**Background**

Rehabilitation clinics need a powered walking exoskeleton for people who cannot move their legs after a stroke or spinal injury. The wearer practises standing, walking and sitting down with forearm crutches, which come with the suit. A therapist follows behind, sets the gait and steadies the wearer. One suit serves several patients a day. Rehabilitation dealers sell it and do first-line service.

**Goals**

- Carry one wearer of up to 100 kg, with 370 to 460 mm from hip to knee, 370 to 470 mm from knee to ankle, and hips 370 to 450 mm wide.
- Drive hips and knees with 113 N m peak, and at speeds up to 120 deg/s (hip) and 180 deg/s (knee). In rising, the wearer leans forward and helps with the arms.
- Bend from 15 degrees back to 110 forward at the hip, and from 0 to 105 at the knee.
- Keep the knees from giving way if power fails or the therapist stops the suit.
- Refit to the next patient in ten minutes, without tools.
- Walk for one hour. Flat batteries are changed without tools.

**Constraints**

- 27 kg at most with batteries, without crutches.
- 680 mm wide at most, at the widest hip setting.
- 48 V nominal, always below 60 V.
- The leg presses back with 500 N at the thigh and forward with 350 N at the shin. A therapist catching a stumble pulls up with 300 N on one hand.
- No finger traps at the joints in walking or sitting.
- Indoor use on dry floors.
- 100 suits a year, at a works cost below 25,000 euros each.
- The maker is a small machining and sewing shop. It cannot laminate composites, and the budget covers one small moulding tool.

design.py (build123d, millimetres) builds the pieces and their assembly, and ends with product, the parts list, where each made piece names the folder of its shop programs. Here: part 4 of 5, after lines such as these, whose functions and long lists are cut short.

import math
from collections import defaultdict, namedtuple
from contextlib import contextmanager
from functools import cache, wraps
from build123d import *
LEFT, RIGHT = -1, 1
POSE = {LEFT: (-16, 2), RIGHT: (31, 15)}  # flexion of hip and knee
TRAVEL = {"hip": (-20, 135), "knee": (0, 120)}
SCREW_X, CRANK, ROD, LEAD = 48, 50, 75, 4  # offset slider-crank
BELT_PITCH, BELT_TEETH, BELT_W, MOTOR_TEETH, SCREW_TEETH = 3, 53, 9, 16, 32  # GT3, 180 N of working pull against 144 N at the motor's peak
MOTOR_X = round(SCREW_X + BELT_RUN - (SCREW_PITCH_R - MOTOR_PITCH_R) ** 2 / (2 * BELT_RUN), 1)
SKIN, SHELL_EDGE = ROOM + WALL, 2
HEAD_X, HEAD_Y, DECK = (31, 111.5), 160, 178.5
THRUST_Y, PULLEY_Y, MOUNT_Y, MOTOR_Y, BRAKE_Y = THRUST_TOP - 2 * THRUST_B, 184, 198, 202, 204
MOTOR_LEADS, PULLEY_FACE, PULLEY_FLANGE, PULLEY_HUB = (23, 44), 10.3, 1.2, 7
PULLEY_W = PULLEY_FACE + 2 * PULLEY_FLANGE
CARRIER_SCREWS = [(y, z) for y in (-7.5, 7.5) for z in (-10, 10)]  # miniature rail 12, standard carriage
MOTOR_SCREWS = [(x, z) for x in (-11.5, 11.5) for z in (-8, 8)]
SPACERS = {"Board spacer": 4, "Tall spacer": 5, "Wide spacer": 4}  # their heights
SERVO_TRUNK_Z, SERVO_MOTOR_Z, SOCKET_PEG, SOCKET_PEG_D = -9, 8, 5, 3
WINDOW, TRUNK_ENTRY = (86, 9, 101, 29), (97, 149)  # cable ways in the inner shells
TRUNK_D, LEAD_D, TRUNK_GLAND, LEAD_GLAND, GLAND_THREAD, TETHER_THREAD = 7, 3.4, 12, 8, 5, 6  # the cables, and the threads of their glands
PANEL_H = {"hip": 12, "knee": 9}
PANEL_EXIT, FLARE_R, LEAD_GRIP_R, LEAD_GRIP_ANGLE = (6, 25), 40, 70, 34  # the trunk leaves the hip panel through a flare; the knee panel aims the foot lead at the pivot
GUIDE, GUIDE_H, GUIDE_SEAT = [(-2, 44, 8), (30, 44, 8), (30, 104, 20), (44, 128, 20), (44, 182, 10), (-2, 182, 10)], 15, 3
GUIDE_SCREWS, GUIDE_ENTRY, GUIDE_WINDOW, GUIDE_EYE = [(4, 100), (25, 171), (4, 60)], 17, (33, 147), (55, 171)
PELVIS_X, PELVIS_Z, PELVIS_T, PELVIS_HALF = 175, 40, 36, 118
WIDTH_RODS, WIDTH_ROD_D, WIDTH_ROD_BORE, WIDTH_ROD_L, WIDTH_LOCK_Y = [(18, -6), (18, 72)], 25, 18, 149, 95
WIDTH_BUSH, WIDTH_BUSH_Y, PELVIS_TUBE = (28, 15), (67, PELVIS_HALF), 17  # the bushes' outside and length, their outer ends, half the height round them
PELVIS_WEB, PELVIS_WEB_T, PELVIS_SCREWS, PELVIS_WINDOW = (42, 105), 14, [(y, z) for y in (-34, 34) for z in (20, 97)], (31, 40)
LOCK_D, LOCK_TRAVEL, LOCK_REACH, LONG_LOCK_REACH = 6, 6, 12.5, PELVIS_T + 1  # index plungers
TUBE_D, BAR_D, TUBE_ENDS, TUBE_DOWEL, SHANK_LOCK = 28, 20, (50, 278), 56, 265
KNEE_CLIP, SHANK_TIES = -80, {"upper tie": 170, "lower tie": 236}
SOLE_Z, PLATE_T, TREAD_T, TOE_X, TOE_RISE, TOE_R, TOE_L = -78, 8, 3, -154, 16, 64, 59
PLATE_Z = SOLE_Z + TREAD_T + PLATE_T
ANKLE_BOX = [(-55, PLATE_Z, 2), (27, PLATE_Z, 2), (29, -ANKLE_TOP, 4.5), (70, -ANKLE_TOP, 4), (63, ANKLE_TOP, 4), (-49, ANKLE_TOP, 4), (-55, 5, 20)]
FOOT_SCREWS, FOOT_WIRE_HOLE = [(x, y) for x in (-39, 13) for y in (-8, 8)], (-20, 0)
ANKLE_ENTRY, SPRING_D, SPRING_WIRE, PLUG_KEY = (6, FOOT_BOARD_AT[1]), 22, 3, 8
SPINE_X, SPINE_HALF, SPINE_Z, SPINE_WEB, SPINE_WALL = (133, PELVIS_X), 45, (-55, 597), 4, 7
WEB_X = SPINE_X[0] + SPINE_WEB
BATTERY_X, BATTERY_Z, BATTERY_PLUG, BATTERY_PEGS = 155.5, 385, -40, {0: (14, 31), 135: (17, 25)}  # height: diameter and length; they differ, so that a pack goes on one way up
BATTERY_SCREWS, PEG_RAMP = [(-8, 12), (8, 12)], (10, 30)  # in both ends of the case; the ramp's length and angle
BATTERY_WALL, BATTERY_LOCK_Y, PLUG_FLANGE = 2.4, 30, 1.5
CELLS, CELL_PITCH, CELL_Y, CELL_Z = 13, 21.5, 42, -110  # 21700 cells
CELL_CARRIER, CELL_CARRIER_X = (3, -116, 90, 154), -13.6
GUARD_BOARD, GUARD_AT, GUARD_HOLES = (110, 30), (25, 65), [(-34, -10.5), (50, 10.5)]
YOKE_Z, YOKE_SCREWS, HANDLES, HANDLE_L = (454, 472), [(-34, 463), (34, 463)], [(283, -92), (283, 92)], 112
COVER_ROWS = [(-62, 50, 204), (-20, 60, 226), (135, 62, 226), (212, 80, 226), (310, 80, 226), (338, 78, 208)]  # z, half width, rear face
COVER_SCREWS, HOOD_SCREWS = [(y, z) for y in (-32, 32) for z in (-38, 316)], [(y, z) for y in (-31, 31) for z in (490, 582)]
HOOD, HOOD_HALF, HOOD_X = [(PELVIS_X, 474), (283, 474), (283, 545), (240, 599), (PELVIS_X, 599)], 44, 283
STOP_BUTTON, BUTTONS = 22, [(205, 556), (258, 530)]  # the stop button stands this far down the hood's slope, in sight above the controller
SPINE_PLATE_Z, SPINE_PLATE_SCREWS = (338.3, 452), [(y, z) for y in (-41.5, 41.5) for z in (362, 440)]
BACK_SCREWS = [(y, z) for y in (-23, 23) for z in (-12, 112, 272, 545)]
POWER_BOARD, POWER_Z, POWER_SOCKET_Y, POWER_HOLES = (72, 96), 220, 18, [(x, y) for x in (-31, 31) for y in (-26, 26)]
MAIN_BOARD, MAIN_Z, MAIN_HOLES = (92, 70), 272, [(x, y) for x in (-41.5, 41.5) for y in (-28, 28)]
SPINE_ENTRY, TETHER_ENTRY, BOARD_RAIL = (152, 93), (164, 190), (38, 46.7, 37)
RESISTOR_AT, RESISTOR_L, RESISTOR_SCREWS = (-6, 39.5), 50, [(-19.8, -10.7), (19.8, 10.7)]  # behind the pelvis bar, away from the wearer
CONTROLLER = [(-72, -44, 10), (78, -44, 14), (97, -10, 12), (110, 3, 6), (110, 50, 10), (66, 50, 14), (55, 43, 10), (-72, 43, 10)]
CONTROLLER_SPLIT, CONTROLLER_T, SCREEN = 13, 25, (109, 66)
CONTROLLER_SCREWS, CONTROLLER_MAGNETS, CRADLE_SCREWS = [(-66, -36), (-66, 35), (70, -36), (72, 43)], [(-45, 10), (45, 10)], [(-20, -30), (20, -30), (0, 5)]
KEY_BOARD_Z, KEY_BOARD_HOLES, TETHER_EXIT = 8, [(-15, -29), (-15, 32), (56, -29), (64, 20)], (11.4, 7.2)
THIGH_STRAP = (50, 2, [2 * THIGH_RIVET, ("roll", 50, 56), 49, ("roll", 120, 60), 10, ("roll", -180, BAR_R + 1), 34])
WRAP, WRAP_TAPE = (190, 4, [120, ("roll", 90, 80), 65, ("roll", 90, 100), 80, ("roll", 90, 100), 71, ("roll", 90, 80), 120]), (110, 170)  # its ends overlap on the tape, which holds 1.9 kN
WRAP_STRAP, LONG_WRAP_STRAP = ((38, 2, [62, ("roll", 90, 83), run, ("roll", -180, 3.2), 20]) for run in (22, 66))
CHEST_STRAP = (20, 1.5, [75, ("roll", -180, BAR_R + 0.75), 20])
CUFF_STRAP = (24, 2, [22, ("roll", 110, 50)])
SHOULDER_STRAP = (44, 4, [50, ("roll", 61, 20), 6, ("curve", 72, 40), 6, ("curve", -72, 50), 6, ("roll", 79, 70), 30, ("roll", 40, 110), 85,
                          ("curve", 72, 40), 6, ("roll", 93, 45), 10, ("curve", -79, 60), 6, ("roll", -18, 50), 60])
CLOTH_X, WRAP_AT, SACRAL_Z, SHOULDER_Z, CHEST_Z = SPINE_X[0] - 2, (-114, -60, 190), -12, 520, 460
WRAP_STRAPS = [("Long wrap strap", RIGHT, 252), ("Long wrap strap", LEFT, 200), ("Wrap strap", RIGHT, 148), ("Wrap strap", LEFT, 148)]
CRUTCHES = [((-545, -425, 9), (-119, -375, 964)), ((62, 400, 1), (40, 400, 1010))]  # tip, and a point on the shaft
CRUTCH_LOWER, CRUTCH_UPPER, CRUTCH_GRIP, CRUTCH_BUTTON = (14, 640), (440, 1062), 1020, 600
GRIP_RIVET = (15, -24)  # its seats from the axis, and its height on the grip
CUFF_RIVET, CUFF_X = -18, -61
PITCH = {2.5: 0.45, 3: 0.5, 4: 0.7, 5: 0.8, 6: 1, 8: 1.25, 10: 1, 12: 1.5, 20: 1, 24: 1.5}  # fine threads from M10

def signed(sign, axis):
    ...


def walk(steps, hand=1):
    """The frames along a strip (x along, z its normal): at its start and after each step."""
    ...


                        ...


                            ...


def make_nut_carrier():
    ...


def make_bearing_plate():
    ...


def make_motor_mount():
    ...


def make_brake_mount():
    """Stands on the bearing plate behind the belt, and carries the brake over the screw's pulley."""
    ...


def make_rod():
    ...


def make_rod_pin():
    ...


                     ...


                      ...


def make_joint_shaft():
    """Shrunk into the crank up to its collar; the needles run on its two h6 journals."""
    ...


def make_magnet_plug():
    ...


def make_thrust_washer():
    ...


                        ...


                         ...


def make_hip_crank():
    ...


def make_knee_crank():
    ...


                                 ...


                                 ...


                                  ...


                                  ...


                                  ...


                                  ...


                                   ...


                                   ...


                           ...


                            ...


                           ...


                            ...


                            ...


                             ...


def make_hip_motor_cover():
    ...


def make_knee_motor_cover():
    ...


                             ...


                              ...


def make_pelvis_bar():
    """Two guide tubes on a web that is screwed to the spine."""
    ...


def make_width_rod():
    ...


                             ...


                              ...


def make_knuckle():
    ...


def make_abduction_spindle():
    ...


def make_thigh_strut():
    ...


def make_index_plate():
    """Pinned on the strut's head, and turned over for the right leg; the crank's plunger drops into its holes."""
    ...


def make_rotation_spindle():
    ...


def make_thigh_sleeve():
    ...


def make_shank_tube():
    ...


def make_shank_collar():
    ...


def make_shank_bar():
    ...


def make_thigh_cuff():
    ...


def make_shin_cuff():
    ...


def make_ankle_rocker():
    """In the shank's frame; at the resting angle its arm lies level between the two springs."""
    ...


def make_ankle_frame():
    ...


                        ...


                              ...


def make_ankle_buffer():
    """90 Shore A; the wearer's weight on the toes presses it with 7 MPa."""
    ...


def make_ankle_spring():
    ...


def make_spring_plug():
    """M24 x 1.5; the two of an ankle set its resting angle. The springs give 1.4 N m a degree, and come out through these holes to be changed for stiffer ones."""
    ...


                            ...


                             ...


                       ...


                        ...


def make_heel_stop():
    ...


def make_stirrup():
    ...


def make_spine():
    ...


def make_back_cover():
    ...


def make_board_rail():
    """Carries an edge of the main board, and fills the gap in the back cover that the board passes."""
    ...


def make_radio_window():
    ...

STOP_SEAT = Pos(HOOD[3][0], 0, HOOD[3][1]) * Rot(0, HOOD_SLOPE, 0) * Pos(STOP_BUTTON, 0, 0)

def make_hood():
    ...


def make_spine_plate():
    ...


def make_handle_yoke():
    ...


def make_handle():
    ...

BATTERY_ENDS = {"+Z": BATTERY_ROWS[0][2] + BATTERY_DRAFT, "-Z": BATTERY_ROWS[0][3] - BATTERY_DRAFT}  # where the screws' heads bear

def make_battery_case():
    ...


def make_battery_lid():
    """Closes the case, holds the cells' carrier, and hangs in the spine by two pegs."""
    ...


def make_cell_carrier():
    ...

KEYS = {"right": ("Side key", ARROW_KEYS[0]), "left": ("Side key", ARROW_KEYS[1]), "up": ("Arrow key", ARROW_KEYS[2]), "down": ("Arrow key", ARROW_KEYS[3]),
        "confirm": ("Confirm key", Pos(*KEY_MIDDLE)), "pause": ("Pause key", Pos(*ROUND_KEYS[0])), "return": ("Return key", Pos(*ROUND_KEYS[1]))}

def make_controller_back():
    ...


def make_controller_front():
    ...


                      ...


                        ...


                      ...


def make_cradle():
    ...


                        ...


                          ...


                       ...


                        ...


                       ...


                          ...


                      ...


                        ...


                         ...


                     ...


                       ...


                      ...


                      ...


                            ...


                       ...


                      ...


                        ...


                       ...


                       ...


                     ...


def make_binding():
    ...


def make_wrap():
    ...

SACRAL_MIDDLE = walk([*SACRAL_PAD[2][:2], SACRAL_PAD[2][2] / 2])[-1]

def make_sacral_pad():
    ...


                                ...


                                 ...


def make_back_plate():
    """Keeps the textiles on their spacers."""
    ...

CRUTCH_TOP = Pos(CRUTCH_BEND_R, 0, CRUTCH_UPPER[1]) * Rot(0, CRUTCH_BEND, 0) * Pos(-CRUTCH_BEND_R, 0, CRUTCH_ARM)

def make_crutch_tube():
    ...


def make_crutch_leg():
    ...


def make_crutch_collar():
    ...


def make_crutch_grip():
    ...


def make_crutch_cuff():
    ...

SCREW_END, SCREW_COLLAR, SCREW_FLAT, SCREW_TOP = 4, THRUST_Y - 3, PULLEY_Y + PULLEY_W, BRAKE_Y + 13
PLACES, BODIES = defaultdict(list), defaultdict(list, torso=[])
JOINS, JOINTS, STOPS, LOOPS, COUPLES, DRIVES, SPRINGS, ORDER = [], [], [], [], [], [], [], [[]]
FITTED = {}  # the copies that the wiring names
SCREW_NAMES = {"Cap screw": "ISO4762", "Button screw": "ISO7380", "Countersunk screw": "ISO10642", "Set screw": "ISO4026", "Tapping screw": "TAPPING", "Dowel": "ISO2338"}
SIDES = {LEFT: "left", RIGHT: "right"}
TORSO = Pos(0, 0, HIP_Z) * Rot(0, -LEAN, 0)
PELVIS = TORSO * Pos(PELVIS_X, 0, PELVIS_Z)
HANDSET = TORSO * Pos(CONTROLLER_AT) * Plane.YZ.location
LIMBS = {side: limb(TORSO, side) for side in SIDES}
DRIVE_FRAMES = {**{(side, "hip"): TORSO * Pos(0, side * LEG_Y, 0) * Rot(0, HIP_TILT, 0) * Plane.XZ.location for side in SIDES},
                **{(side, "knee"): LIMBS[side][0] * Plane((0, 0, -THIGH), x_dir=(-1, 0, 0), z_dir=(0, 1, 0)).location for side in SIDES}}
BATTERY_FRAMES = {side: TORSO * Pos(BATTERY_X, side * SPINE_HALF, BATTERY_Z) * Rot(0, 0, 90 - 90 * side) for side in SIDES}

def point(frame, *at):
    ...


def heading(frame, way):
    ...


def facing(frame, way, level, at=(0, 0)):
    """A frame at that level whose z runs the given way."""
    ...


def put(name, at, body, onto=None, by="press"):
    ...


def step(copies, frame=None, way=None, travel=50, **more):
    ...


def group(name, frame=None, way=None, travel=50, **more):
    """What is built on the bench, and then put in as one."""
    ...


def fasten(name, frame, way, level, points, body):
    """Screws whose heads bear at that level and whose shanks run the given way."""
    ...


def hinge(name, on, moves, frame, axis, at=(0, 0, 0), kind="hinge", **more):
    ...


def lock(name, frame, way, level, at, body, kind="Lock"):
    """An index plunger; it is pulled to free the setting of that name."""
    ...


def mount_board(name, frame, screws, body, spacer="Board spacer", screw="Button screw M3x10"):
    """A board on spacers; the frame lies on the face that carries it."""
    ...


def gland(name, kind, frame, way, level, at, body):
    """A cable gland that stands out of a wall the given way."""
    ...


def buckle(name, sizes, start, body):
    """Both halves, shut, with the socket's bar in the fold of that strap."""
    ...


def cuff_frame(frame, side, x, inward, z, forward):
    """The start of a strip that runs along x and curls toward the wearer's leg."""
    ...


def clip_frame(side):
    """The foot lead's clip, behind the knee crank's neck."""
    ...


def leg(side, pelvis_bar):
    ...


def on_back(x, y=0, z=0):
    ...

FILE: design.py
def back():
    body = "torso"
    spine = step(put("Spine", TORSO, body))
    mount_board("Power board", on_back(WEB_X, 0, POWER_Z), POWER_HOLES, body, "Tall spacer")
    for side in SIDES:
        outward = signed(side, "Y")
        step(put("Battery socket", BATTERY_FRAMES[side] * Pos(0, 0, BATTERY_PLUG) * Rot(90, 0, 0), body, spine, "glue"), TORSO, outward, 20)
        gland(f"{SIDES[side]} spine gland", "Trunk", TORSO, outward, side * SPINE_HALF, SPINE_ENTRY, body)
    gland("spine gland", "Lead", TORSO, "+Y", SPINE_HALF, TETHER_ENTRY, body)
    seat = on_back(PELVIS_X, 0, MAIN_Z)
    step([put("Board rail", seat * Rot(0, 0, turn), body) for turn in (0, 180)], seat, "+Z", 10)
    step(put("Main board", seat * Pos(0, 0, SPACERS["Board spacer"]), body), seat, "+Z", 45)
    fasten("Button screw M3x10", seat, "-Z", SPACERS["Board spacer"] + 1.6, MAIN_HOLES, body)
    with group("pelvis bar", TORSO, "+X"):
        bar, seat = step(put("Pelvis bar", PELVIS, body)), PELVIS * Pos(PELVIS_WEB_T, *RESISTOR_AT) * Plane.YZ.location
        for side in SIDES:
            for y in WIDTH_BUSH_Y:
                step([put("Width bush", facing(PELVIS, signed(-side, "Y"), side * y, at), body, bar) for at in WIDTH_RODS], PELVIS, signed(side, "Y"), 70)
        step(put("Brake resistor", seat, body), TORSO, "+X")
        fasten("Button screw M3x8", seat, "-Z", 2, RESISTOR_SCREWS, body)
    fasten("Cap screw M6x25", PELVIS, "-X", PELVIS_WEB_T, PELVIS_SCREWS, body)
    with group("handles", TORSO, "+X", 40):
        step(put("Handle yoke", TORSO, body))
        handles = step([put("Handle", facing(TORSO, "-Z", YOKE_Z[0] + 8, at), body) for at in HANDLES], TORSO, "-Z", 15)
        fasten("Button screw M8x25", TORSO, "-Z", YOKE_Z[1], HANDLES, body)
        step([put("Handle grip", facing(TORSO, "-Z", YOKE_Z[0], at), body, handle, "glue") for at, handle in zip(HANDLES, handles)], TORSO, "-Z", 120)
    fasten("Cap screw M6x40", TORSO, "+X", SPINE_X[0] + 14, YOKE_SCREWS, body)
    for side in SIDES:
        leg(side, bar)

    step(put("Spine plate", on_back(PELVIS_X), body), TORSO, "+X")
    fasten("Button screw M3x8", TORSO, "-X", PELVIS_X + 1.5, SPINE_PLATE_SCREWS, body)
    with group("hood", TORSO, "+X", 60):
        step(put("Hood", TORSO, body))
        for name, seat in zip(("Stop button", "Power button", "Step button"), (TORSO * STOP_SEAT, *(facing(TORSO, "-Y", -HOOD_HALF, at) for at in BUTTONS))):
            step(put(name, seat, body), seat, "+Z", 30)
            step(put("Panel nut", seat * Pos(0, 0, -6), body), path=[[22 * v for v in heading(seat, "-Z")], [110 * v for v in heading(TORSO, "-X")]])
    with group("back cover", TORSO, "+X", 80):
        cover = step(put("Back cover", TORSO, body))
        step(put("Radio window", on_back(COVER_ROWS[-2][2] - 4), body, cover, "glue"), TORSO, "+X", 10)
    fasten("Tapping screw 3.5x16", TORSO, "+X", SPINE_X[0], COVER_SCREWS + HOOD_SCREWS, body)

    step(put("Cradle", HANDSET, body), HANDSET, "+Z", 20)
    fasten("Tapping screw 3.5x16", HANDSET, "-Z", -3.2, CRADLE_SCREWS, body)
    catches = step([put("Magnet", HANDSET * Pos(*at, -3), body, "Cradle-1", "glue") for at in CONTROLLER_MAGNETS], HANDSET, "+Z", 10)
    with group("controller", HANDSET, "+Y", 80):
        rear = step(put("Controller back", HANDSET, body))
        magnets = step([put("Magnet", HANDSET * Pos(*at), body, rear, "glue") for at in CONTROLLER_MAGNETS], HANDSET, "-Z", 10)
        JOINS.extend([a, b, "magnet"] for a, b in zip(magnets, catches))
        gland("controller gland", "Tether", HANDSET, "+X", CONTROLLER[3][0], TETHER_EXIT, body)
        step(put("Gland nut", HANDSET * Pos(CONTROLLER[3][0] - TETHER_THREAD, *TETHER_EXIT) * Rot(0, 90, 0), body), HANDSET, "-X", 4)
        board = step(put("Key board", HANDSET * Pos(0, 0, KEY_BOARD_Z), body), HANDSET, "+Z", 20)
        face = HANDSET * Pos(0, 0, CONTROLLER_T - 2)
        for use, (cap, at) in KEYS.items():
            seat, name = HANDSET * Pos(0, 0, KEY_BOARD_Z + 1.6) * Pos(at.position), f"{use} key"
            switch = step([put("Key switch", seat, body, board, "solder"), put("Key plunger", seat * Pos(0, 0, 1.8), name)], HANDSET, "+Z", 10)
            step(put(cap, face * at, name, switch[1], "glue"), HANDSET, "+Z", 10)
            hinge(name, body, name, seat, "-Z", kind="slide", range=[0, 0.3], holds_by=switch)
        fasten("Tapping screw 2.2x6.5", HANDSET, "-Z", KEY_BOARD_Z + 1.6, KEY_BOARD_HOLES, body)
        with group("controller front", HANDSET, "+Z", 30):
            front = step(put("Controller front", HANDSET, body))
            step(put("Touchscreen", face * Pos(0, 0, -5), body, front, "glue"), HANDSET, "-Z", 20)
        fasten("Tapping screw 2.2x6.5", HANDSET, "+Z", CONTROLLER_SPLIT - 1.6, CONTROLLER_SCREWS, body)

    for side, word in SIDES.items():
        frame, pack = BATTERY_FRAMES[side], f"{word} battery"
        with group(pack, frame, "+Y", 40):
            lid = step(put("Battery lid", frame, pack))
            carrier = step(put("Cell carrier", frame * Pos(CELL_CARRIER_X, 0, 0) * Plane.YZ.location, pack, lid, "glue"), frame, "+Y", 20)
            step(put("Cell pack", frame, pack, carrier, "glue"), frame, "+X", 40)
            step(put("Battery plug", frame * Pos(0, 0, BATTERY_PLUG) * Rot(-90, 0, 0), pack, lid, "glue"), frame, "-Y", 20)
            seat = frame * Plane((CELL_CARRIER_X + 3, *GUARD_AT), x_dir=(0, 0, 1), z_dir=(1, 0, 0)).location
            mount_board("Battery board", seat, GUARD_HOLES, pack, screw="Button screw M3x12")
            step([put("Board nut", facing(seat, "-Z", -3, at), pack) for at in GUARD_HOLES], seat, "-Z", 10)
            step(put("Battery case", frame, pack), frame, "+Y", 120)
            for way, level in BATTERY_ENDS.items():
                fasten("Tapping screw 2.2x9.5", frame, way, level, BATTERY_SCREWS, pack)
        pin = lock(pack, TORSO, "-X", PELVIS_X, (side * BATTERY_LOCK_Y, BATTERY_Z), body)
        hinge(pack, body, pack, frame, "+Y", kind="slide", range=[0, 100], comes_out=True, after={f"{pack} lock": LOCK_TRAVEL}, holds_by=[pin, lid])


def textiles():
    body = "torso"
    middle = TORSO * Plane((CLOTH_X, 0, SACRAL_Z), x_dir=(0, -1, 0), z_dir=(-1, 0, 0)).location
    step(put("Sacral pad", middle * SACRAL_MIDDLE.inverse(), body), TORSO, "-X", 30)
    wrap = step(put("Wrap", TORSO * Pos(WRAP_AT) * Plane.YZ.location, body), TORSO, "-X", 30)
    step(put("Wrap tape", on_back(WRAP_AT[0] - WRAP[1], 0, WRAP_AT[2]), body, wrap, "sew"), TORSO, "+Z", WRAP[0])
    starts = {side: TORSO * Plane((CLOTH_X, side * BACK_SCREWS[-1][0], SHOULDER_Z), x_dir=(0, 0, 1), z_dir=(-1, 0, 0)).location for side in SIDES}
    straps = [step(put(f"{word.title()} shoulder strap", starts[side], body, wrap, "sew"), in_place="threaded") for side, word in SIDES.items()]
    step([put("Wide spacer", on_back(CLOTH_X - 2, *at), body) for at in BACK_SCREWS], TORSO, "-X", 10)
    plate = step(put("Back plate", on_back(CLOTH_X - 5), body), path=[[45 * v for v in heading(TORSO, "-X")], [640 * v for v in heading(TORSO, "-Z")]])
    fasten("Button screw M4x12", TORSO, "+X", CLOTH_X - 5, BACK_SCREWS, body)
    step(put("Back pad", on_back(CLOTH_X - 15), body, plate, "glue"), TORSO, "-X", 30)
    for side, strap in zip(SIDES, straps):
        for straight, along in ((8, 15), (14, 5)):
            seat = starts[side] * walk(SHOULDER_STRAP[2], side)[straight] * Pos(along, 0, -SHOULDER_STRAP[1] / 2) * Rot(180, 0, 0)
            step(put("Ladder lock", seat, body, strap, "sew"), seat, "+Z", 20)
    chest = (TORSO.inverse() * starts[RIGHT] * walk(SHOULDER_STRAP[2])[11]).position.X - (SHOULDER_STRAP[1] + CHEST_STRAP[1]) / 2
    roots = [TORSO * Plane((chest, side * 105, CHEST_Z), x_dir=(0, -side, 0), z_dir=(1, 0, 0)).location for side in SIDES]
    with group("chest straps", TORSO, "-X", 20):
        halves = buckle("Chest buckle", CHEST_STRAP, roots[0], body)
        ends = [step(put(name, root, body, half, "sew"), in_place="threaded") for name, root, half in zip(("Chest strap", "Pull strap"), roots, (halves[0], None))]
    JOINS.extend([end, shoulder, "sew"] for end, shoulder in zip(ends, straps))
    for name, side, z in WRAP_STRAPS:  # sewn to the wrap's flanks, pulled by their rings, and laid with their hook faces on its outer end
        start = cuff_frame(TORSO, side, 22, -143, z, -1)
        with group(f"{SIDES[side]} {name.lower()}", TORSO, "-X", 160):
            ring = step(put("D ring", start * walk((WRAP_STRAP if name == "Wrap strap" else LONG_WRAP_STRAP)[2])[3] * Pos(0, 0, -3.2), body))
            strap = step(put(name, start, body, ring, "sew"), in_place="threaded")
        JOINS.append([strap, wrap, "sew"])


def crutch(side, tip, aim):
    word, body = SIDES[side], "torso"
    up = (Vector(aim) - Vector(tip)).normalized()
    frame = Plane(tip, x_dir=Vector(0, 1, 0).cross(up), z_dir=up).location
    with group(f"{word} crutch", Location(), signed(side, "Y"), 100):
        tube = step(put("Crutch tube", frame, body))
        step(put("Crutch grip", frame * Pos(0, 0, CRUTCH_GRIP), body), frame, "-Z", 620)
        step(put("Long rivet", facing(frame, "+Y", GRIP_RIVET[0], (0, CRUTCH_GRIP + GRIP_RIVET[1])), body), frame, "+Y", 40)
        top = frame * CRUTCH_TOP
        cuff = step(put("Crutch cuff", top, body), top, "+Z", 60)
        step(put("Long rivet", facing(top, "+Y", GRIP_RIVET[0], (0, CUFF_RIVET)), body), frame, "+Y", 40)
        across = top * Pos(CUFF_X, 0, -3) * Rot(0, 0, CUFF_STRAP[2][1][1] / 2) * Pos(-CUFF_STRAP[2][1][2], -CUFF_STRAP[2][0]) * Plane.YZ.location
        step(put("Cuff strap", across, body, cuff, "glue"), top, "-X", 20)
        step(put("Crutch collar", frame * Pos(0, 0, CRUTCH_UPPER[0]), body, tube, "glue"), frame, "-Z", 30)
        with group(f"{word} crutch leg", frame, "-Z", 220):
            shaft = step(put("Crutch leg", frame, body))
            step(put("Snap button", frame * Pos(0, 0, CRUTCH_BUTTON), body), frame, "+Z", 90)
            step(put("Ferrule", frame, body, shaft), frame, "-Z", 70)


back()
textiles()
for hand, (tip, aim) in zip(SIDES, CRUTCHES):
    crutch(hand, tip, aim)


# ================================================================ wiring
# Rails: two packs, each behind an ideal diode, 48 V, 30 A peak together, each fused at 20 A in the pack and on the power board.
# +48V: motor rail behind the power board's switch, to both servo boards by the trunks. A leg takes 9.2 A at its rated torques, and its drives limit it to 17 A in rising; its time-lag fuse is 12 A.
# What the drives feed back goes through a chopper and a 3 A fuse into the brake resistor, whose thermal switch breaks RUN. Each knee brake has a 0.5 A fuse.
# VLOGIC: 48 V 1 A behind the on/off button, by the trunks to the servo and foot boards, which make 12 V and 3.3 V. +5V: 0.6 A from the power board to main board and controller.
# Each motor: its servo board's bridge, by the motor lead (MR30, 4.6 A, 16 A peak). Motor encoder, pivot encoder and knee brake: their own sockets on that board.
# Toe and heel foils: the foot board, on the CAN bus by the foot lead. Stop button: breaks RUN on its way to the motor rail's switch and the brake drivers, as the watchdog or a loose plug does, so the drives go dead and the knees lock.
HARNESSES = []
TRUNK = {1: ("+48V", "AWG16 silicone red"), 2: ("GND", "AWG16 silicone black"), 3: ("VLOGIC", "AWG24 silicone orange"), 6: ("RUN", "AWG24 silicone white")}
HEAVY_CONTACTS = {"amps": 12.5, "mm2": 1.35}  # Micro-Fit+ contacts, for AWG16
MOTOR_AMPS = 4.6
FINE = ("red", "black", "yellow", "green", "white", "blue", "grey")


def fine(nets, amps=0.05):
    return [(net, f"AWG28 PTFE {FINE[k % len(FINE)]}", amps if k < 2 else 0.02) for k, net in enumerate(nets.split())]


def wires(a, b, cores, first=1):
    """Pin for pin; at the first end they start at that pin."""
    return [[net, f"{a}.{first + k}", f"{b}.{1 + k}", size, amps] for k, (net, size, amps) in enumerate(cores)]


def trunk(a, b, motors, renamed=()):
    """Power, logic supply and RUN as single wires, and CAN as a twisted pair; renamed gives the nets that have another name at the first end."""
    names = {net.partition(">")[2]: net for net in renamed}
    return {"wires": [[names.get(net, net), f"{a}.{pin}", f"{b}.{pin}", size, motors * MOTOR_AMPS if pin < 3 else 0.2] for pin, (net, size) in TRUNK.items()],
            "cables": [{"kind": "2x0.14 twisted-pair robot cable", "d": 2.6, "from": a, "to": b, "cores": [["CANH", "4", "4", "yellow", 0.05], ["CANL", "5", "5", "green", 0.05]]}]}


def bus_cable(a, b, supply, pins):
    cores = [[net, str(pin), str(k + 1), FINE[k], 0.25 if k < 2 else 0.05] for k, (net, pin) in enumerate(zip((supply, "GND", "CANH", "CANL"), pins))]
    return [{"kind": "4x0.08 twisted-pair robot cable", "d": LEAD_D, "from": a, "to": b, "cores": cores}]


def socket(board, ref, **more):
    return {"board": board, "ref": ref, **more}


def terminal(copy, frame, at, out, row, pitch, by="lead", **more):
    return {"on": copy, "by": by, "at": point(frame, *at), "out": heading(frame, out), "row": heading(frame, row), **({"pitch": pitch} if pitch else {}), **more}


def grip(copy, frame, at, along, **more):
    return {"by": copy, "at": point(frame, *at), "along": heading(frame, along), **more}


def via(frame, *points):
    return [point(frame, *at) for at in points]


def harness(name, after, ends, runs, **more):
    HARNESSES.append({"name": name, "after": after, "ends": ends, "runs": runs, **more})


def drive_wiring(side, joint, n):
    frame, name, servo = DRIVE_FRAMES[side, joint], f"{SIDES[side].title()} {joint}", f"Servo board-{n}"
    inner, x, y = side if joint == "hip" else -side, MOTOR_X + MOTOR_LEADS[0], MOTOR_Y + MOTOR_LEADS[1]
    taped = lambda r, z: {"tape": grip("tape", frame, (HEAD_X[1] + r, HEAD_Y + 9, z), "+Y", on=FITTED[name.lower()])}
    harness(f"{name} motor lead", servo, {"board": socket(servo, "J2"), "motor": terminal(f"Motor stator-{n}", frame, (x, y, 3), "-Y", "+Z", 1.8)},
            [["motor", 125, *via(frame, (x + 0.5, 185, 5), (x + 0.5, 160, 7), (104, 151, 8)), "board"]],
            wires=wires("board", "motor", [(phase, f"AWG18 PTFE {colour}", MOTOR_AMPS) for phase, colour in zip("UVW", ("brown", "black", "grey"))]))
    harness(f"{name} motor encoder lead", servo, {"board": socket(servo, "J4"), "encoder": terminal(f"Motor stator-{n}", frame, (x, y, -3), "-Y", "+Z", 0.9)},
            [["encoder", 80, "tape", 75, *via(frame, (107, 138, -6), (106, 112, -11.5)), "board"]], holds=taped(1.1, -3), wires=wires("board", "encoder", fine("+3V3 GND ENC_A ENC_B ENC_I")))
    harness(f"{name} pivot encoder lead", f"Encoder board-{n}", {"board": socket(servo, "J6"), "encoder": socket(f"Encoder board-{n}", "J1")},
            [["encoder", 105 if inner > 0 else 130, *via(frame, (52, 9, inner * 26), (72, 29, inner * 26), (90, 30, inner * 26), (98, 26, inner * 21), (102, 28, 12 if inner > 0 else -8), (103, 38, 12.5)), "board"]],
            wires=wires("board", "encoder", fine("+3V3 GND SCK MISO MOSI CS")))
    if joint == "knee":
        harness(f"{name} brake lead", servo, {"board": socket(servo, "J5"), "brake": terminal(f"Knee brake-{n // 2}", frame, (SCREW_X + 16, 234, -12), (0.8, 0, -0.6), "+Y", 0.9)},
                [["brake", 110, *via(frame, (78, 234, -18), (91, 232, -21.5), (106, 224, -15.5), (x, 205, -10)), "tape", 80, *via(frame, (107, 130, -15), (106, 104, -16)), "board"]], holds=taped(0.8, -11), wires=wires("board", "brake", fine("VBRAKE BRAKE", 0.15)))


def leg_wiring(side, k):
    word, hip, knee, (_, shank, foot) = SIDES[side], DRIVE_FRAMES[side, "hip"], DRIVE_FRAMES[side, "knee"], LIMBS[side]
    hand, hip_servo, knee_servo, joined = word.title(), f"Servo board-{2 * k - 1}", f"Servo board-{2 * k}", f"Long lock body-{k}"
    drive_wiring(side, "hip", 2 * k - 1)
    drive_wiring(side, "knee", 2 * k)
    x, z = SPINE_ENTRY
    harness(f"{hand} hip trunk", FITTED[f"{word} hip gland"], {"power": socket("Power board-1", f"J{k + 2}", after=joined, fitted_in_place=True, keyed="by its side", **HEAVY_CONTACTS),
                                                               "hip": socket(hip_servo, "J1", keyed="by its length", **HEAVY_CONTACTS)},
            [["hip", 48 if side == RIGHT else 29, *via(hip, (95, 144, SERVO_TRUNK_Z / 2 + side * 2)), "shell"], {"via": ["shell", 205, *via(TORSO, (124, side * 155, 100), (120, side * 138, 62), (142, side * 102, 56), (x, side * 80, 86)), "spine"], "cover": "sleeve"},
             ["spine", 100, *via(TORSO, (150, side * 22, z + 8), (147, side * POWER_SOCKET_Y, 130)), "power"]],
            holds={"shell": grip(FITTED[f"{word} hip gland"], hip, (*TRUNK_ENTRY, side * (SKIN + 6)), "+Z"), "spine": grip(FITTED[f"{word} spine gland"], TORSO, (x, side * (SPINE_HALF + 6), z), "+Y", after=joined)},
            **trunk("power", "hip", 2, (f"+48V_{hand[0]}>+48V", "ARMED>RUN")))

    level, guide, shell_half = side * (SKIN + 7), f"{hand} cable guide-1", f"{hand} outer knee shell-1"
    pair = (GUIDE_ENTRY, 100, level)
    harness(f"{hand} knee pigtail", knee_servo, {"knee": socket(knee_servo, "J1", keyed="by its length", **HEAVY_CONTACTS), "pair": terminal(shell_half, knee, pair, "+Y", "+X", 0, "Micro-Fit 2x3", after=shell_half, mates=f"{hand} thigh trunk.pair", **HEAVY_CONTACTS)},
            [["knee", 140 if side == RIGHT else 130, *via(knee, (92, 144, SERVO_TRUNK_Z / 2 + side * 5), (84, 147, side * 17.7), (62, 147, side * 17.8), (48, 147, side * 17.8), (*GUIDE_WINDOW, side * 22), (20, 134, level)), "pair"]], **trunk("knee", "pair", 1))
    (x, y), under = PANEL_EXIT, side * (SKIN + PANEL_H["hip"] / 2 - 0.5)
    loop = [*via(hip, (-24, 23, under), (-52, 12, under)), *via(knee, (70, 368, -side * 14), (64, 330, side * 18), (50, 280, side * 31), (50, 230, side * 34), (*GUIDE_EYE, side * (SKIN + 10)), (80, 95, side * 36), (118, 10, side * 40), (92, -54, side * 40), (34, -42, side * 34))]
    harness(f"{hand} thigh trunk", f"Encoder board-{2 * k - 1}", {"hip": socket(hip_servo, "J3", keyed="by its length", **HEAVY_CONTACTS),
                                                                  "pair": terminal(shell_half, knee, pair, "-Y", "+X", 0, "Micro-Fit 2x3", after=FITTED[f"{word} thigh length"], fitted_in_place=True, mates=f"{hand} knee pigtail.pair", **HEAVY_CONTACTS)},
            [["hip", 120, *via(hip, (94, 17, side * 8), (92, 15, side * 22), (75, 16, under), (40, 24, under)), "panel"], {"via": ["panel", 810, *loop, "guide"], "cover": "sleeve"}, ["guide", 65, *via(knee, (GUIDE_ENTRY, GUIDE[0][1], level), (GUIDE_ENTRY, GUIDE[0][1] + 10, level)), "pair"]],
            holds={"panel": grip(f"{hand} hip panel-1", hip, (x + 3, y, under), "+X", after=f"{hand} hip panel-1"), "guide": grip(guide, knee, (GUIDE_ENTRY, GUIDE[0][1] - 13, level), "+Y", after=guide)}, **trunk("hip", "pair", 1))

    under, aimed = -side * (SKIN + PANEL_H["knee"] / 2 - 0.5), knee * Rot(0, 0, -LEAD_GRIP_ANGLE)
    harness(f"{hand} foot lead", f"Encoder board-{2 * k}", {"knee": socket(knee_servo, "J3", keyed="by its length"), "foot": socket(f"Foot board-{k}", "J1", after=f"Heel sensor-{k}", fitted_in_place=True)},
            [["knee", 80, *via(knee, (94, 17, -side * 8), (92, 15, -side * 22), (90, 34, under)), "tape", 90, *via(knee, (84, 80, under), (66, 88, under), (50, 74, under)), "panel"],
             ["panel", 195, *via(knee, (22, 26, under), (12, -6, under)), *via(shank, (6, -side * SKIN, -36)), "clip"], ["clip", 112, *via(shank, (21, -side * 11, -110), (0, -side * 16, -130), (-14, -side * 8, -150)), "upper tie", 67, "lower tie"],
             ["lower tie", 320, *via(shank, (-23, 0, -270), (-30, 0, -340)), *via(foot, (-62, 0, 45), (-88, 4, 0), (-88, 6, -28)), "ankle"], ["ankle", 36, "foot"]],
            holds={"tape": grip("tape", knee, (88, 58, -side * (SKIN + LEAD_D / 2)), "+Y", on=f"{hand} inner knee shell-1"),
                   "panel": grip(f"{hand} knee panel-1", aimed, (0, LEAD_GRIP_R, under), "+Y", after=f"{hand} knee panel-1"), "clip": grip(f"Cable clip-{k}", clip_frame(side), (9, 0, LEAD_D / 2 + 1.25), "+Y", after=f"Cable clip-{k}"),
                   **{name: {"tie": f"Shank tube-{k}", "at": point(shank, -(TUBE_D + LEAD_D) / 2, 0, -drop), "along": heading(shank, "+Z"), "after": f"Cable clip-{k}"} for name, drop in SHANK_TIES.items()},
                   "ankle": grip(FITTED[f"{word} ankle gland"], foot, (ANKLE_BOX[0][0] - 4, *ANKLE_ENTRY), "+X", after=f"Heel sensor-{k}")}, cables=bus_cable("knee", "foot", "VLOGIC", (3, 2, 4, 5)))
    x, under = FOOT_WIRE_HOLE[0], PLATE_Z - PLATE_T
    for name, ref, dx, bend, length in (("Toe", "J2", -3, -19, 47), ("Heel", "J3", 2, -13, 52)):
        sensor = f"{name} sensor-{k}"
        harness(f"{hand} {name.lower()} lead", sensor, {"board": socket(f"Foot board-{k}", ref, keyed="by a coloured sleeve"), "foil": terminal(sensor, foot, (x + dx, -side * 2.6, under), "+Z", "+X", 0.9)},
                [["board", length, *via(foot, (bend, -7, -44), (x + dx, -4, -49), (x + dx, 0, -58)), "foil"]], wires=wires("board", "foil", fine(f"+3V3 {name.upper()}")))


def back_wiring():
    heavy = lambda *nets: [(net, f"AWG16 silicone {colour}", 2 * MOTOR_AMPS) for net, colour in zip(nets, ("black", "red"))]
    for k, (side, word) in enumerate(SIDES.items(), 1):
        frame, hand, guard, cells = BATTERY_FRAMES[side], word.title(), f"Battery board-{k}", f"Cell pack-{k}"
        harness(f"{hand} cell lead", guard, {"board": socket(guard, "J1"), "cells": terminal(cells, frame, (0, CELL_Y, CELL_Z + (CELLS - 1) * CELL_PITCH + 3), "-Y", "+Z", 3.5)},
                [["cells", 30, "board"]], wires=wires("board", "cells", heavy("GND", "PACK")))
        harness(f"{hand} balance lead", guard, {"board": socket(guard, "J3"), "cells": terminal(cells, frame, (7, CELL_Y, CELL_Z + 7 * CELL_PITCH), "-Y", "+Z", 0.8)},
                [["cells", 60, *via(frame, (10, 31, 52), (12, 33, 74)), "board"]], wires=wires("board", "cells", fine(" ".join(["GND", *(f"CELL{n}" for n in range(1, CELLS)), "PACK THERMISTOR"]))))
        harness(f"{hand} pack lead", guard, {"board": socket(guard, "J2"), "plug": terminal(f"Battery plug-{k}", frame, (0, 10, BATTERY_PLUG), "+Y", "+Z", 7, "solder")},
                [["plug", 50, "board"]], wires=wires("board", "plug", heavy("RETURN", "OUT")))
        harness(f"{hand} battery lead", f"Battery socket-{k}", {"board": socket("Power board-1", f"J{k}", keyed="by its side"), "socket": terminal(f"Battery socket-{k}", frame, (0, -10, BATTERY_PLUG), "-Y", "+Z", 7, "solder")},
                [["socket", 80, "board"]], wires=wires("board", "socket", heavy("GND", f"PACK_{hand[0]}")))
    harness("Link", "Main board-1", {"power": socket("Power board-1", "J7"), "main": socket("Main board-1", "J1")}, [["power", 50, "main"]], wires=wires("power", "main", fine("+5V GND CANH CANL RUN STEP VBAT_SENSE", 0.5)))
    on_web = lambda z, r=1.3: grip("tape", TORSO, (WEB_X + r, 0, z), "+Z", on="Spine-1")
    leads = terminal("Brake resistor-1", PELVIS, (PELVIS_WEB_T + 10, RESISTOR_AT[0] + RESISTOR_L / 2, RESISTOR_AT[1]), "+Y", "+Z", 1.8)
    harness("Resistor leads", "Cap screw M6x25-1", {"board": socket("Power board-1", "J5", out=heading(TORSO, "-Z")), "resistor": leads},
            [["board", 43, "tape", 120, *via(PELVIS, (-28, 4, 45), (-20, 20, 36), (4, *PELVIS_WINDOW)), "resistor"]], holds={"tape": on_web(125, 2)},
            wires=wires("board", "resistor", [*fine("COOL ARMED", 0.02), ("VDUMP", "AWG20 silicone orange", 2.5), ("DUMP", "AWG20 silicone blue", 2.5)]))
    buttons = {"stop": terminal("Stop button-1", TORSO * STOP_SEAT, (0, 0, -24), "-Z", "+Y", 5, "solder"),
               **{name: terminal(copy, TORSO, (x, 24 - HOOD_HALF, z), "+Y", "+Z", 5, "solder") for name, copy, (x, z) in zip(("on", "step"), ("Power button-1", "Step button-1"), BUTTONS)}}
    harness("Button leads", "Power board-1", {"board": socket("Power board-1", "J6"), **buttons},
            [["board", 105, "low", 115, "high", 140, *via(TORSO, (148, 0, 520), (165, 0, 545), (178, 0, 515)), "fork"], *(["fork", length, name] for name, length in zip(buttons, (75, 55, 75)))],
            holds={"low": on_web(370), "high": on_web(480), "fork": {"at": point(TORSO, 200, 0, 512), "along": heading(TORSO, (1, 0, 1))}},
            wires=[wire for k, (name, nets) in enumerate(zip(buttons, ("RUN COOL", "VKEY VLOGIC", "STEP GND"))) for wire in wires("board", name, fine(nets, 0.5 if name == "on" else 0.02), 1 + 2 * k)])
    harness("Tether", "Main board-1", {"main": socket("Main board-1", "J2", fitted_in_place=True), "keys": socket("Key board-1", "J1", after="Key board-1", fitted_in_place=True)},
            [["main", 80, *via(TORSO, (178, 14, 205)), "spine"], ["spine", 600, *via(TORSO, (170, 84, 186), (205, 104, 160), (235, 145, 190), (232, 135, 300), (255, 165, 440), (292, 178, 515)), "case"], ["case", 20, "keys"]],
            holds={"spine": grip(FITTED["spine gland"], TORSO, (TETHER_ENTRY[0], SPINE_HALF + 4, TETHER_ENTRY[1]), "+Y"), "case": grip(FITTED["controller gland"], HANDSET, (CONTROLLER[3][0] + 4, *TETHER_EXIT), "+X")},
            cables=bus_cable("main", "keys", "+5V", (1, 2, 3, 4)))
    harness("Screen lead", "Key board-1", {"keys": socket("Key board-1", "J2"), "screen": terminal("Touchscreen-1", HANDSET, (-32, -26, CONTROLLER_T - 7), "-Z", "+Y", 1.25)},
            [["keys", 90, *via(HANDSET, (-48, -2, 9), (-60, -14, 7), (-46, -26, 7)), "screen"]], wires=wires("keys", "screen", fine("+5V GND SCREEN_RX SCREEN_TX", 0.2)))


back_wiring()
for count, hand in enumerate(SIDES, 1):
    leg_wiring(hand, count)

# ================================================================ the list of pieces
HARD, PLAIN, SHEET, ALLOY, NYLON = "aluminium 7075-T6", "aluminium 6061-T6", "aluminium 5052-H32", "alloy steel 42CrMo4", "PA12"
GREY, BLACK, STEEL, COVER, CLOTH, BOARD = "#3a3a3e anodised aluminium", "#1b1b1e anodised aluminium", "bright steel", "#1c1c1f plastic", "#17171a fabric", "green"
MADE = {  # name: its function, material and finish
    "Drive frame": (make_drive_frame, HARD, "aluminium"), "Hip drive frame": (make_hip_drive_frame, HARD, "aluminium"),
    "Brake mount": (make_brake_mount, PLAIN, "aluminium"), "Nut carrier": (make_nut_carrier, HARD, "aluminium"), "Motor mount": (make_motor_mount, PLAIN, "aluminium"),
    "Bearing plate": (make_bearing_plate, "stainless steel 304", STEEL), "Rod": (make_rod, "stainless steel 304", STEEL), "Rod pin": (make_rod_pin, ALLOY, STEEL),
    "Stop pin": (make_stop_pin, ALLOY, "nickel"), "Ankle pin": (make_ankle_pin, ALLOY, "nickel"),
    "Magnet plug": (make_magnet_plug, NYLON, COVER), "Thrust washer": (make_thrust_washer, "acetal (POM)", "black plastic"),
    "Hip shutter": (make_hip_shutter, NYLON, COVER), "Knee shutter": (make_knee_shutter, NYLON, "#2a2a2e plastic"),
    "Left wire duct": (make_left_wire_duct, NYLON, COVER), "Right wire duct": (make_right_wire_duct, NYLON, COVER),
    "Joint shaft": (make_joint_shaft, "bearing steel 100Cr6", STEEL), "Hip crank": (make_hip_crank, HARD, BLACK), "Knee crank": (make_knee_crank, HARD, "#2a2a2e anodised aluminium"),
    "Left outer hip shell": (make_left_outer_hip_shell, HARD, GREY), "Left inner hip shell": (make_left_inner_hip_shell, HARD, GREY),
    "Right outer hip shell": (make_right_outer_hip_shell, HARD, GREY), "Right inner hip shell": (make_right_inner_hip_shell, HARD, GREY),
    "Left outer knee shell": (make_left_outer_knee_shell, HARD, GREY), "Left inner knee shell": (make_left_inner_knee_shell, HARD, GREY),
    "Right outer knee shell": (make_right_outer_knee_shell, HARD, GREY), "Right inner knee shell": (make_right_inner_knee_shell, HARD, GREY),
    "Left hip panel": (make_left_hip_panel, NYLON, COVER), "Right hip panel": (make_right_hip_panel, NYLON, COVER),
    "Left knee panel": (make_left_knee_panel, NYLON, COVER), "Right knee panel": (make_right_knee_panel, NYLON, COVER),
    "Hip motor cover": (make_hip_motor_cover, NYLON, "#262629 plastic"), "Knee motor cover": (make_knee_motor_cover, NYLON, "#2c2c2f plastic"),
    "Left cable guide": (make_left_cable_guide, NYLON, "#343438 plastic"), "Right cable guide": (make_right_cable_guide, NYLON, "#343438 plastic"),
    "Pelvis bar": (make_pelvis_bar, HARD, BLACK), "Width rod": (make_width_rod, HARD, "#8a8a8e anodised aluminium"), "Knuckle": (make_knuckle, HARD, BLACK),
    "Left width block": (make_left_width_block, HARD, "#4a4950 anodised aluminium"), "Right width block": (make_right_width_block, HARD, "#4a4950 anodised aluminium"),
    "Abduction spindle": (make_abduction_spindle, ALLOY, "nickel"), "Rotation spindle": (make_rotation_spindle, ALLOY, "nickel"),
    "Thigh strut": (make_thigh_strut, HARD, BLACK), "Thigh sleeve": (make_thigh_sleeve, HARD, GREY), "Thigh cuff": (make_thigh_cuff, HARD, "#45454f anodised aluminium"), "Shin cuff": (make_shin_cuff, HARD, BLACK),
    "Shank tube": (make_shank_tube, HARD, BLACK), "Shank collar": (make_shank_collar, HARD, GREY), "Shank bar": (make_shank_bar, ALLOY, "blackened steel"),
    "Index plate": (make_index_plate, HARD, BLACK), "Ankle buffer": (make_ankle_buffer, "rubber", "black rubber"),
    "Ankle rocker": (make_ankle_rocker, HARD, BLACK), "Ankle frame": (make_ankle_frame, HARD, BLACK), "Ankle plate": (make_ankle_plate, HARD, BLACK), "Ankle board plate": (make_ankle_board_plate, HARD, BLACK),
    "Spring plug": (make_spring_plug, "stainless steel 303", STEEL), "Ankle spring": (make_ankle_spring, "spring steel", "blackened steel"),
    "Left foot plate": (make_left_foot_plate, HARD, BLACK), "Right foot plate": (make_right_foot_plate, HARD, BLACK),
    "Left tread": (make_left_tread, "rubber", "black rubber"), "Right tread": (make_right_tread, "rubber", "black rubber"),
    "Heel stop": (make_heel_stop, PLAIN, BLACK), "Stirrup": (make_stirrup, PLAIN, BLACK),
    "Spine": (make_spine, PLAIN, BLACK), "Spine plate": (make_spine_plate, SHEET, "#55555c anodised aluminium"), "Back plate": (make_back_plate, SHEET, BLACK),
    "Back cover": (make_back_cover, NYLON, "#525158 plastic"), "Radio window": (make_radio_window, "acrylic", "#141418 plastic"), "Hood": (make_hood, NYLON, COVER), "Board rail": (make_board_rail, NYLON, COVER),
    "Handle yoke": (make_handle_yoke, PLAIN, BLACK), "Handle": (make_handle, PLAIN, BLACK), "Battery case": (make_battery_case, "ABS V0", COVER), "Cell carrier": (make_cell_carrier, "ABS V0", COVER), "Battery lid": (make_battery_lid, NYLON, COVER),
    "Controller back": (make_controller_back, NYLON, COVER), "Controller front": (make_controller_front, NYLON, COVER), "Cradle": (make_cradle, NYLON, COVER),
    "Arrow key": (make_arrow_key, "resin", "#8c8c8e plastic"), "Side key": (make_arrow_key, "resin", "#e07a28 plastic"), "Confirm key": (make_confirm_key, "resin", "#1f9a3c plastic"),
    "Pause key": (make_round_key, "resin", "#e0a010 plastic"), "Return key": (make_round_key, "resin", "#8c8c8e plastic"),
    "Servo board": (make_servo_board, "FR4", BOARD), "Encoder board": (make_encoder_board, "FR4", BOARD), "Foot board": (make_foot_board, "FR4", BOARD), "Power board": (make_power_board, "FR4", BOARD),
    "Main board": (make_main_board, "FR4", BOARD), "Battery board": (make_battery_board, "FR4", BOARD), "Key board": (make_key_board, "FR4", BOARD),
    "Thigh strap": (make_thigh_strap, "fabric", CLOTH), "Shin pad": (make_shin_pad, "foam", CLOTH), "Calf strap": (make_calf_strap, "fabric", CLOTH), "Strap tab": (make_strap_tab, "fabric", "#242427 fabric"),
    "Binding": (make_binding, "fabric", CLOTH), "Wrap": (make_wrap, "fabric", CLOTH), "Wrap strap": (make_wrap_strap, "fabric", "#242427 fabric"),
    "Sacral pad": (make_sacral_pad, "fabric", CLOTH), "Back pad": (make_back_pad, "foam", CLOTH), "Chest strap": (make_chest_strap, "fabric", CLOTH),
    "Buckle strap": (make_buckle_strap, "fabric", CLOTH), "Pull strap": (make_pull_strap, "fabric", CLOTH), "Long wrap strap": (make_long_wrap_strap, "fabric", "#242427 fabric"),
    "Wrap tape": (make_wrap_tape, "fabric", CLOTH), "Cuff tape": (make_cuff_tape, "fabric", CLOTH), "Cuff strap": (make_cuff_strap, "fabric", CLOTH),
    "Left shoulder strap": (make_left_shoulder_strap, "fabric", CLOTH), "Right shoulder strap": (make_right_shoulder_strap, "fabric", CLOTH),

    "Crutch tube": (make_crutch_tube, PLAIN, GREY), "Crutch leg": (make_crutch_leg, PLAIN, GREY),
    "Crutch collar": (make_crutch_collar, NYLON, COVER), "Crutch grip": (make_crutch_grip, NYLON, COVER), "Crutch cuff": (make_crutch_cuff, NYLON, COVER),
}


def thread(d, start, end, male=False, pitch=None):
    return {"male": male, "d": d, "pitch": pitch or PITCH[d], "from": list(start), "to": list(end)}


def bought(name, grams, material="steel", finish=STEEL, **more):
    return {"bought": name, "grams": grams, "material": material, "finish": finish, **more}


def made(make, material, finish):
    taps = [thread(b.d, b.at, Vector(b.at) + Vector(b.way) * b.depth) for b in make().bores if b.kind == "tap"] + [thread(24, (0, 0, 0), (0, 0, 10), True)] * (make is make_spring_plug)
    return {"folder": make.__name__.removeprefix("make_"), "material": material, "finish": finish, **({"threads": taps} if taps else {})}


MOTOR = "brushless servo motor 40 x 60, 48 V, 200 W, 0.32 N m, 1.1 N m peak, 6000 rpm, with 1024-line encoder"
BALL_SCREW = "ball screw and nut 12 x 4, thread 155 long, collar and ends machined, nut with M20 x 1 nose, 4.9 kN"
RAIL = "profile rail and carriage miniature 12, standard, 2.84 kN"
BRAKE = "spring-applied twin-disc holding brake 2.2 N m, 48 V 8 W, bore 8, 40 x 35, with hand release"
THRUST = "angular contact ball bearing 7000, 10 x 26 x 8, sealed"
KEY_SWITCH = "tactile switch 6 x 6 x 9.5, for a cap, 3.5 N"
THIGH_BUCKLE, CHEST_BUCKLE = (f"side-release buckle for {webbing} mm webbing, with adjuster, acetal" for webbing in (THIGH_STRAP[0], CHEST_STRAP[0]))
LOCK, LONG_LOCK = (f"index plunger M10x1 x {reach - 0.5:g}, pin 6, travel 6, with spring and rest position" for reach in (LOCK_REACH, LONG_LOCK_REACH))
BOUGHT = {
    "Motor stator": bought(MOTOR, 300, finish="black steel", threads=[thread(3, (*at, 0), (*at, 5.5)) for at in MOTOR_SCREWS]),
    "Hip motor rotor": bought(MOTOR, 112), "Knee motor rotor": bought(MOTOR, 112),
    "Motor encoder": bought(MOTOR, 18, "aluminium", "aluminium"),
    "Knee brake": bought(BRAKE, 240, finish="zinc steel"), "Knee brake disc": bought(BRAKE, 20),
    "Ball screw": bought(BALL_SCREW, 156, "bearing steel", threads=[thread(12, (0, 0, SCREW_END), (0, 0, SCREW_COLLAR), True, LEAD), thread(10, (0, 0, DECK - 2), (0, 0, PULLEY_Y), True)]),
    "Ball nut": bought(BALL_SCREW, 80, "bearing steel", threads=[thread(12, (0, 0, -5.5), (0, 0, 24.7), pitch=LEAD), thread(20, (0, 0, -5.5), (0, 0, 0), True)]),
    "Hip rail": bought(RAIL, 100, "bearing steel"), "Knee rail": bought(RAIL, 88, "bearing steel"),
    "Carriage": bought(RAIL, 34, "bearing steel", threads=[thread(3, (0, *at), (3.8, *at)) for at in CARRIER_SCREWS]),
    "Screw bearing outer ring": bought(THRUST, 12, "bearing steel"), "Screw bearing inner ring": bought(THRUST, 7, "bearing steel"),
    "Pivot bearing outer ring": bought("drawn cup needle roller bearing HK3012, 30 x 37 x 12, 10.1 kN, 16.2 kN static", 23, "bearing steel"),
    **{name: bought(f"timing pulley GT3 3 mm, {teeth} teeth, 9 mm belt, bore {bore}", grams, "aluminium", "aluminium", threads=[thread(3, (-bore / 2, 0, PULLEY_W + 3.5), (-bore / 2 - 3.5, 0, PULLEY_W + 3.5))])
       for name, teeth, bore, grams in (("Screw pulley", SCREW_TEETH, 8, 24), ("Motor pulley", MOTOR_TEETH, 6, 7))},
    "Belt": bought("timing belt GT3, round-tooth 3 mm, 9 wide, endless, 159 long, 53 teeth", 3, "rubber", "black rubber", flexible=True),
    "Encoder magnet": bought("neodymium magnet 6 x 3, magnetised across its diameter", 0.6), "Stirrup rivet": {"bought": "RIVET 4x9"},
    "Plug lock": bought("set screw M3 x 4 with nylon tip", 0.2, finish="black steel", threads=[thread(3, (0, 0, 0), (0, 0, -4), True)]),
    "Lock nut": {"bought": "ISO4035 M10x1"}, "Board nut": {"bought": "ISO4032 M3"}, "Magnet": {"bought": "MAGNET 6x3"}, "Rivet": {"bought": "RIVET 4x4.5"}, "Long rivet": {"bought": "RIVET 4x30"},
    **{name: bought(f"tubular strap rivet 4 mm, flat 9 mm heads, grip {grip}", 1.2, finish="black steel", set=True) for name, grip in (("Buckle rivet", 8), ("Strap rivet", 7))},
    **{f"Dowel {d}x{length}": bought(f"hardened dowel pin {d} m6 x {length}, steel, ISO 8734", grams, finish="black steel")
       for d, length, grams in ((12, 50, 44.4), (6, 16, 3.5))},  # the knuckle's pins and the abduction stop carry the stance leg's moment
    "Width bush": bought("dry polymer sleeve bush 25 x 28 x 15", 2.7, "acetal (POM)", "black plastic"),
    "Rod bush": bought("wrapped composite bush 8 x 10 x 4", 0.8), "Spindle bush": bought("PTFE-lined collar bush, bore 16, outside 18, 12 long", 6), "Ankle bush": bought("PTFE-lined collar bush, bore 18, outside 20, 12 long", 7),
    "Lock body": bought(LOCK, 9, threads=[thread(10, (0, 0, 0), (0, 0, 0.5 - LOCK_REACH), True)]), "Lock pin": bought(LOCK, 10, finish="black plastic"),
    "Long lock body": bought(LONG_LOCK, 15, threads=[thread(10, (0, 0, 0), (0, 0, 0.5 - LONG_LOCK_REACH), True)]), "Long lock pin": bought(LONG_LOCK, 14, finish="black plastic"),
    "Stop pad": bought("polyurethane buffer sleeve 9.7 x 14 x 27, 90 Shore A", 2, "rubber", "black rubber"),
    "Board spacer": bought("aluminium spacer 3.2 x 6 x 4", 0.2, "aluminium", "aluminium"), "Tall spacer": bought("aluminium spacer 3.2 x 6 x 5", 0.3, "aluminium", "aluminium"),
    "Wide spacer": bought("aluminium spacer 4.3 x 8 x 4", 0.4, "aluminium", "aluminium"),
    **{name: bought(f"nylon cable gland M{d} x {PITCH[d]}, {clamps}", grams, "PA6", "black plastic", threads=[thread(d, (0, 0, 0), (0, 0, -GLAND_THREAD), True)])
       for name, d, clamps, grams in (("Trunk gland", TRUNK_GLAND, "clamps 4 to 7.5 mm", 3), ("Lead gland", LEAD_GLAND, "clamps 3 to 5 mm", 1.4))},
    "Tether gland": bought("nylon cable gland M8 x 1.25, clamps 3 to 5 mm, with bend relief", 2, "PA6", "black plastic", threads=[thread(LEAD_GLAND, (0, 0, 0), (0, 0, -TETHER_THREAD), True)]),
    "Gland nut": bought("brass gland locknut M8 x 1.25, 11 across flats", 1.4, "brass", "nickel", threads=[thread(LEAD_GLAND, (0, 0, 0), (0, 0, 3))]),
    "Service plug": bought("domed blanking plug for a 16 mm hole", 1.6, "PA6", "#2c2c2f plastic"),
    "Cable clip": bought("nylon P-clip 3.5 mm, M4, black", 0.4, "PA6", "black plastic"),
    "Toe sensor": bought("force-sensing foil 32 mm, 1000 N, long tail", 1, "PET", "black plastic"), "Heel sensor": bought("force-sensing foil 32 mm, 1000 N, short tail", 1, "PET", "black plastic"),
    **{name: bought(unit, grams, "acetal (POM)", COVER) for name, unit, grams in (("Thigh buckle", THIGH_BUCKLE, 9), ("Thigh buckle tongue", THIGH_BUCKLE, 4), ("Chest buckle", CHEST_BUCKLE, 4.5), ("Chest buckle tongue", CHEST_BUCKLE, 2.5))},
    "Ladder lock": bought("ladder lock for 25 mm webbing, acetal", 3.5, "acetal (POM)", COVER),
    "Ratchet buckle": bought("ratchet buckle for a 22 mm ladder strap", 24, "aluminium", GREY), "Ladder strap": bought("toothed ladder strap 22 x 180", 8, "PA6", COVER, flexible=True),
    "D ring": bought("D-ring 40 mm, acetal", 3, "acetal (POM)", "#3a3a3e plastic"),
    "Handle grip": bought("rubber handle grip 22 x 115", 48, "rubber", "black rubber"),
    "Cell pack": bought("lithium-ion battery pack 13S1P of 21700 cells, 48 V 4.2 Ah, 30 A, with balance lead and thermistor", 920, finish="#3060a0 plastic"),
    "Battery plug": bought("blind-mate battery connector, 2 sockets, 60 V 30 A", 5, "PA6", "black plastic"), "Battery socket": bought("blind-mate battery connector, 2 shrouded pins, 60 V 30 A", 5, "PA6", "black plastic"),
    "Stop button": bought("emergency stop button 16 mm, 24 mm head, twist release, 1 NC", 20, "PA6", "#b01818 plastic", threads=[thread(16, (0, 0, 0), (0, 0, -24), True, 1)]),
    **{name: bought(f"stainless push button switch 16 mm, {action}, 60 V 2 A", 14, threads=[thread(16, (0, 0, 0), (0, 0, -24), True, 1)]) for name, action in (("Power button", "latching"), ("Step button", "momentary"))},
    "Panel nut": bought("panel nut M16 x 1", 3, threads=[thread(16, (0, 0, 0), (0, 0, 3), pitch=1)]),
    "Brake resistor": bought("aluminium-housed braking resistor 8.2 ohm 50 W, with 70 C thermal switch and leads", 35, "aluminium", "brass"),
    "Key switch": bought(KEY_SWITCH, 0.3), "Key plunger": bought(KEY_SWITCH, 0.1, "PA6", "black plastic"),
    "Touchscreen": bought("5 inch touchscreen display module, serial, 5 V 1 W", 85, "glass", "#b9cdee plastic"),
    "Ferrule": bought("crutch ferrule 18 mm, flexing", 75, "rubber", "black rubber"), "Snap button": bought("tube snap button 8 mm, double, spring clip", 5, "spring steel", flexible=True),
}
FASTENERS = {name: {"bought": f"{SCREW_NAMES[kind]} {size}", "finish": "black steel"} for name in PLACES for kind, _, size in [name.rpartition(" ")] if kind in SCREW_NAMES and name not in BOUGHT}


WEARER = {"trunk": 68, "thigh": 10, "shin": 6}  # kg of a wearer of 100 kg, at each part's centre of mass


def stride(left_hip, left_knee, right_hip, right_knee, seconds):
    angles = {LEFT: (left_hip, left_knee), RIGHT: (right_hip, right_knee)}
    return {"move": {f"{word} {joint}": angles[side][k] - POSE[side][k] for side, word in SIDES.items() for k, joint in enumerate(TRAVEL)}, "seconds": seconds}


if __name__ == "__main__":
    assembly = Compound(children=[
        *[at * make_spine() for at in PLACES["Spine"]],  # Spine
        *[at * make_power_board() for at in PLACES["Power board"]],  # Power board
        *[at * make_main_board() for at in PLACES["Main board"]],  # Main board
        *[at * make_board_rail() for at in PLACES["Board rail"]],  # Board rail
        *[at * make_pelvis_bar() for at in PLACES["Pelvis bar"]],  # Pelvis bar
        *[at * make_handle_yoke() for at in PLACES["Handle yoke"]],  # Handle yoke
        *[at * make_handle() for at in PLACES["Handle"]],  # Handle
        *[at * make_left_width_block() for at in PLACES["Left width block"]],  # Left width block
        *[at * make_width_rod() for at in PLACES["Width rod"]],  # Width rod
        *[at * make_drive_frame() for at in PLACES["Drive frame"]],  # Drive frame
        *[at * make_hip_drive_frame() for at in PLACES["Hip drive frame"]],  # Hip drive frame
        *[at * make_brake_mount() for at in PLACES["Brake mount"]],  # Brake mount
        *[at * make_left_wire_duct() for at in PLACES["Left wire duct"]],  # Left wire duct
        *[at * make_right_wire_duct() for at in PLACES["Right wire duct"]],  # Right wire duct
        *[at * make_nut_carrier() for at in PLACES["Nut carrier"]],  # Nut carrier
        *[at * make_bearing_plate() for at in PLACES["Bearing plate"]],  # Bearing plate
        *[at * make_motor_mount() for at in PLACES["Motor mount"]],  # Motor mount
        *[at * make_servo_board() for at in PLACES["Servo board"]],  # Servo board
        *[at * make_hip_crank() for at in PLACES["Hip crank"]],  # Hip crank
        *[at * make_joint_shaft() for at in PLACES["Joint shaft"]],  # Joint shaft
        *[at * make_magnet_plug() for at in PLACES["Magnet plug"]],  # Magnet plug
        *[at * make_thrust_washer() for at in PLACES["Thrust washer"]],  # Thrust washer
        *[at * make_hip_shutter() for at in PLACES["Hip shutter"]],  # Hip shutter
        *[at * make_knee_shutter() for at in PLACES["Knee shutter"]],  # Knee shutter
        *[at * make_rod() for at in PLACES["Rod"]],  # Rod
        *[at * make_rod_pin() for at in PLACES["Rod pin"]],  # Rod pin
        *[at * make_left_inner_hip_shell() for at in PLACES["Left inner hip shell"]],  # Left inner hip shell
        *[at * make_stop_pin() for at in PLACES["Stop pin"]],  # Stop pin
        *[at * make_knuckle() for at in PLACES["Knuckle"]],  # Knuckle
        *[at * make_encoder_board() for at in PLACES["Encoder board"]],  # Encoder board
        *[at * make_left_outer_hip_shell() for at in PLACES["Left outer hip shell"]],  # Left outer hip shell
        *[at * make_left_hip_panel() for at in PLACES["Left hip panel"]],  # Left hip panel
        *[at * make_hip_motor_cover() for at in PLACES["Hip motor cover"]],  # Hip motor cover
        *[at * make_thigh_strut() for at in PLACES["Thigh strut"]],  # Thigh strut
        *[at * make_index_plate() for at in PLACES["Index plate"]],  # Index plate
        *[at * make_rotation_spindle() for at in PLACES["Rotation spindle"]],  # Rotation spindle
        *[at * make_knee_crank() for at in PLACES["Knee crank"]],  # Knee crank
        *[at * make_left_inner_knee_shell() for at in PLACES["Left inner knee shell"]],  # Left inner knee shell
        *[at * make_thigh_sleeve() for at in PLACES["Thigh sleeve"]],  # Thigh sleeve
        *[at * make_left_outer_knee_shell() for at in PLACES["Left outer knee shell"]],  # Left outer knee shell
        *[at * make_left_knee_panel() for at in PLACES["Left knee panel"]],  # Left knee panel
        *[at * make_knee_motor_cover() for at in PLACES["Knee motor cover"]],  # Knee motor cover
        *[at * make_left_cable_guide() for at in PLACES["Left cable guide"]],  # Left cable guide
        *[at * make_shank_tube() for at in PLACES["Shank tube"]],  # Shank tube
        *[at * make_shank_collar() for at in PLACES["Shank collar"]],  # Shank collar
        *[at * make_left_foot_plate() for at in PLACES["Left foot plate"]],  # Left foot plate
        *[at * make_ankle_frame() for at in PLACES["Ankle frame"]],  # Ankle frame
        *[at * make_ankle_buffer() for at in PLACES["Ankle buffer"]],  # Ankle buffer
        *[at * make_ankle_board_plate() for at in PLACES["Ankle board plate"]],  # Ankle board plate
        *[at * make_foot_board() for at in PLACES["Foot board"]],  # Foot board
        *[at * make_ankle_pin() for at in PLACES["Ankle pin"]],  # Ankle pin
        *[at * make_ankle_rocker() for at in PLACES["Ankle rocker"]],  # Ankle rocker
        *[at * make_shank_bar() for at in PLACES["Shank bar"]],  # Shank bar
        *[at * make_ankle_spring() for at in PLACES["Ankle spring"]],  # Ankle spring
        *[at * make_spring_plug() for at in PLACES["Spring plug"]],  # Spring plug
        *[at * make_heel_stop() for at in PLACES["Heel stop"]],  # Heel stop
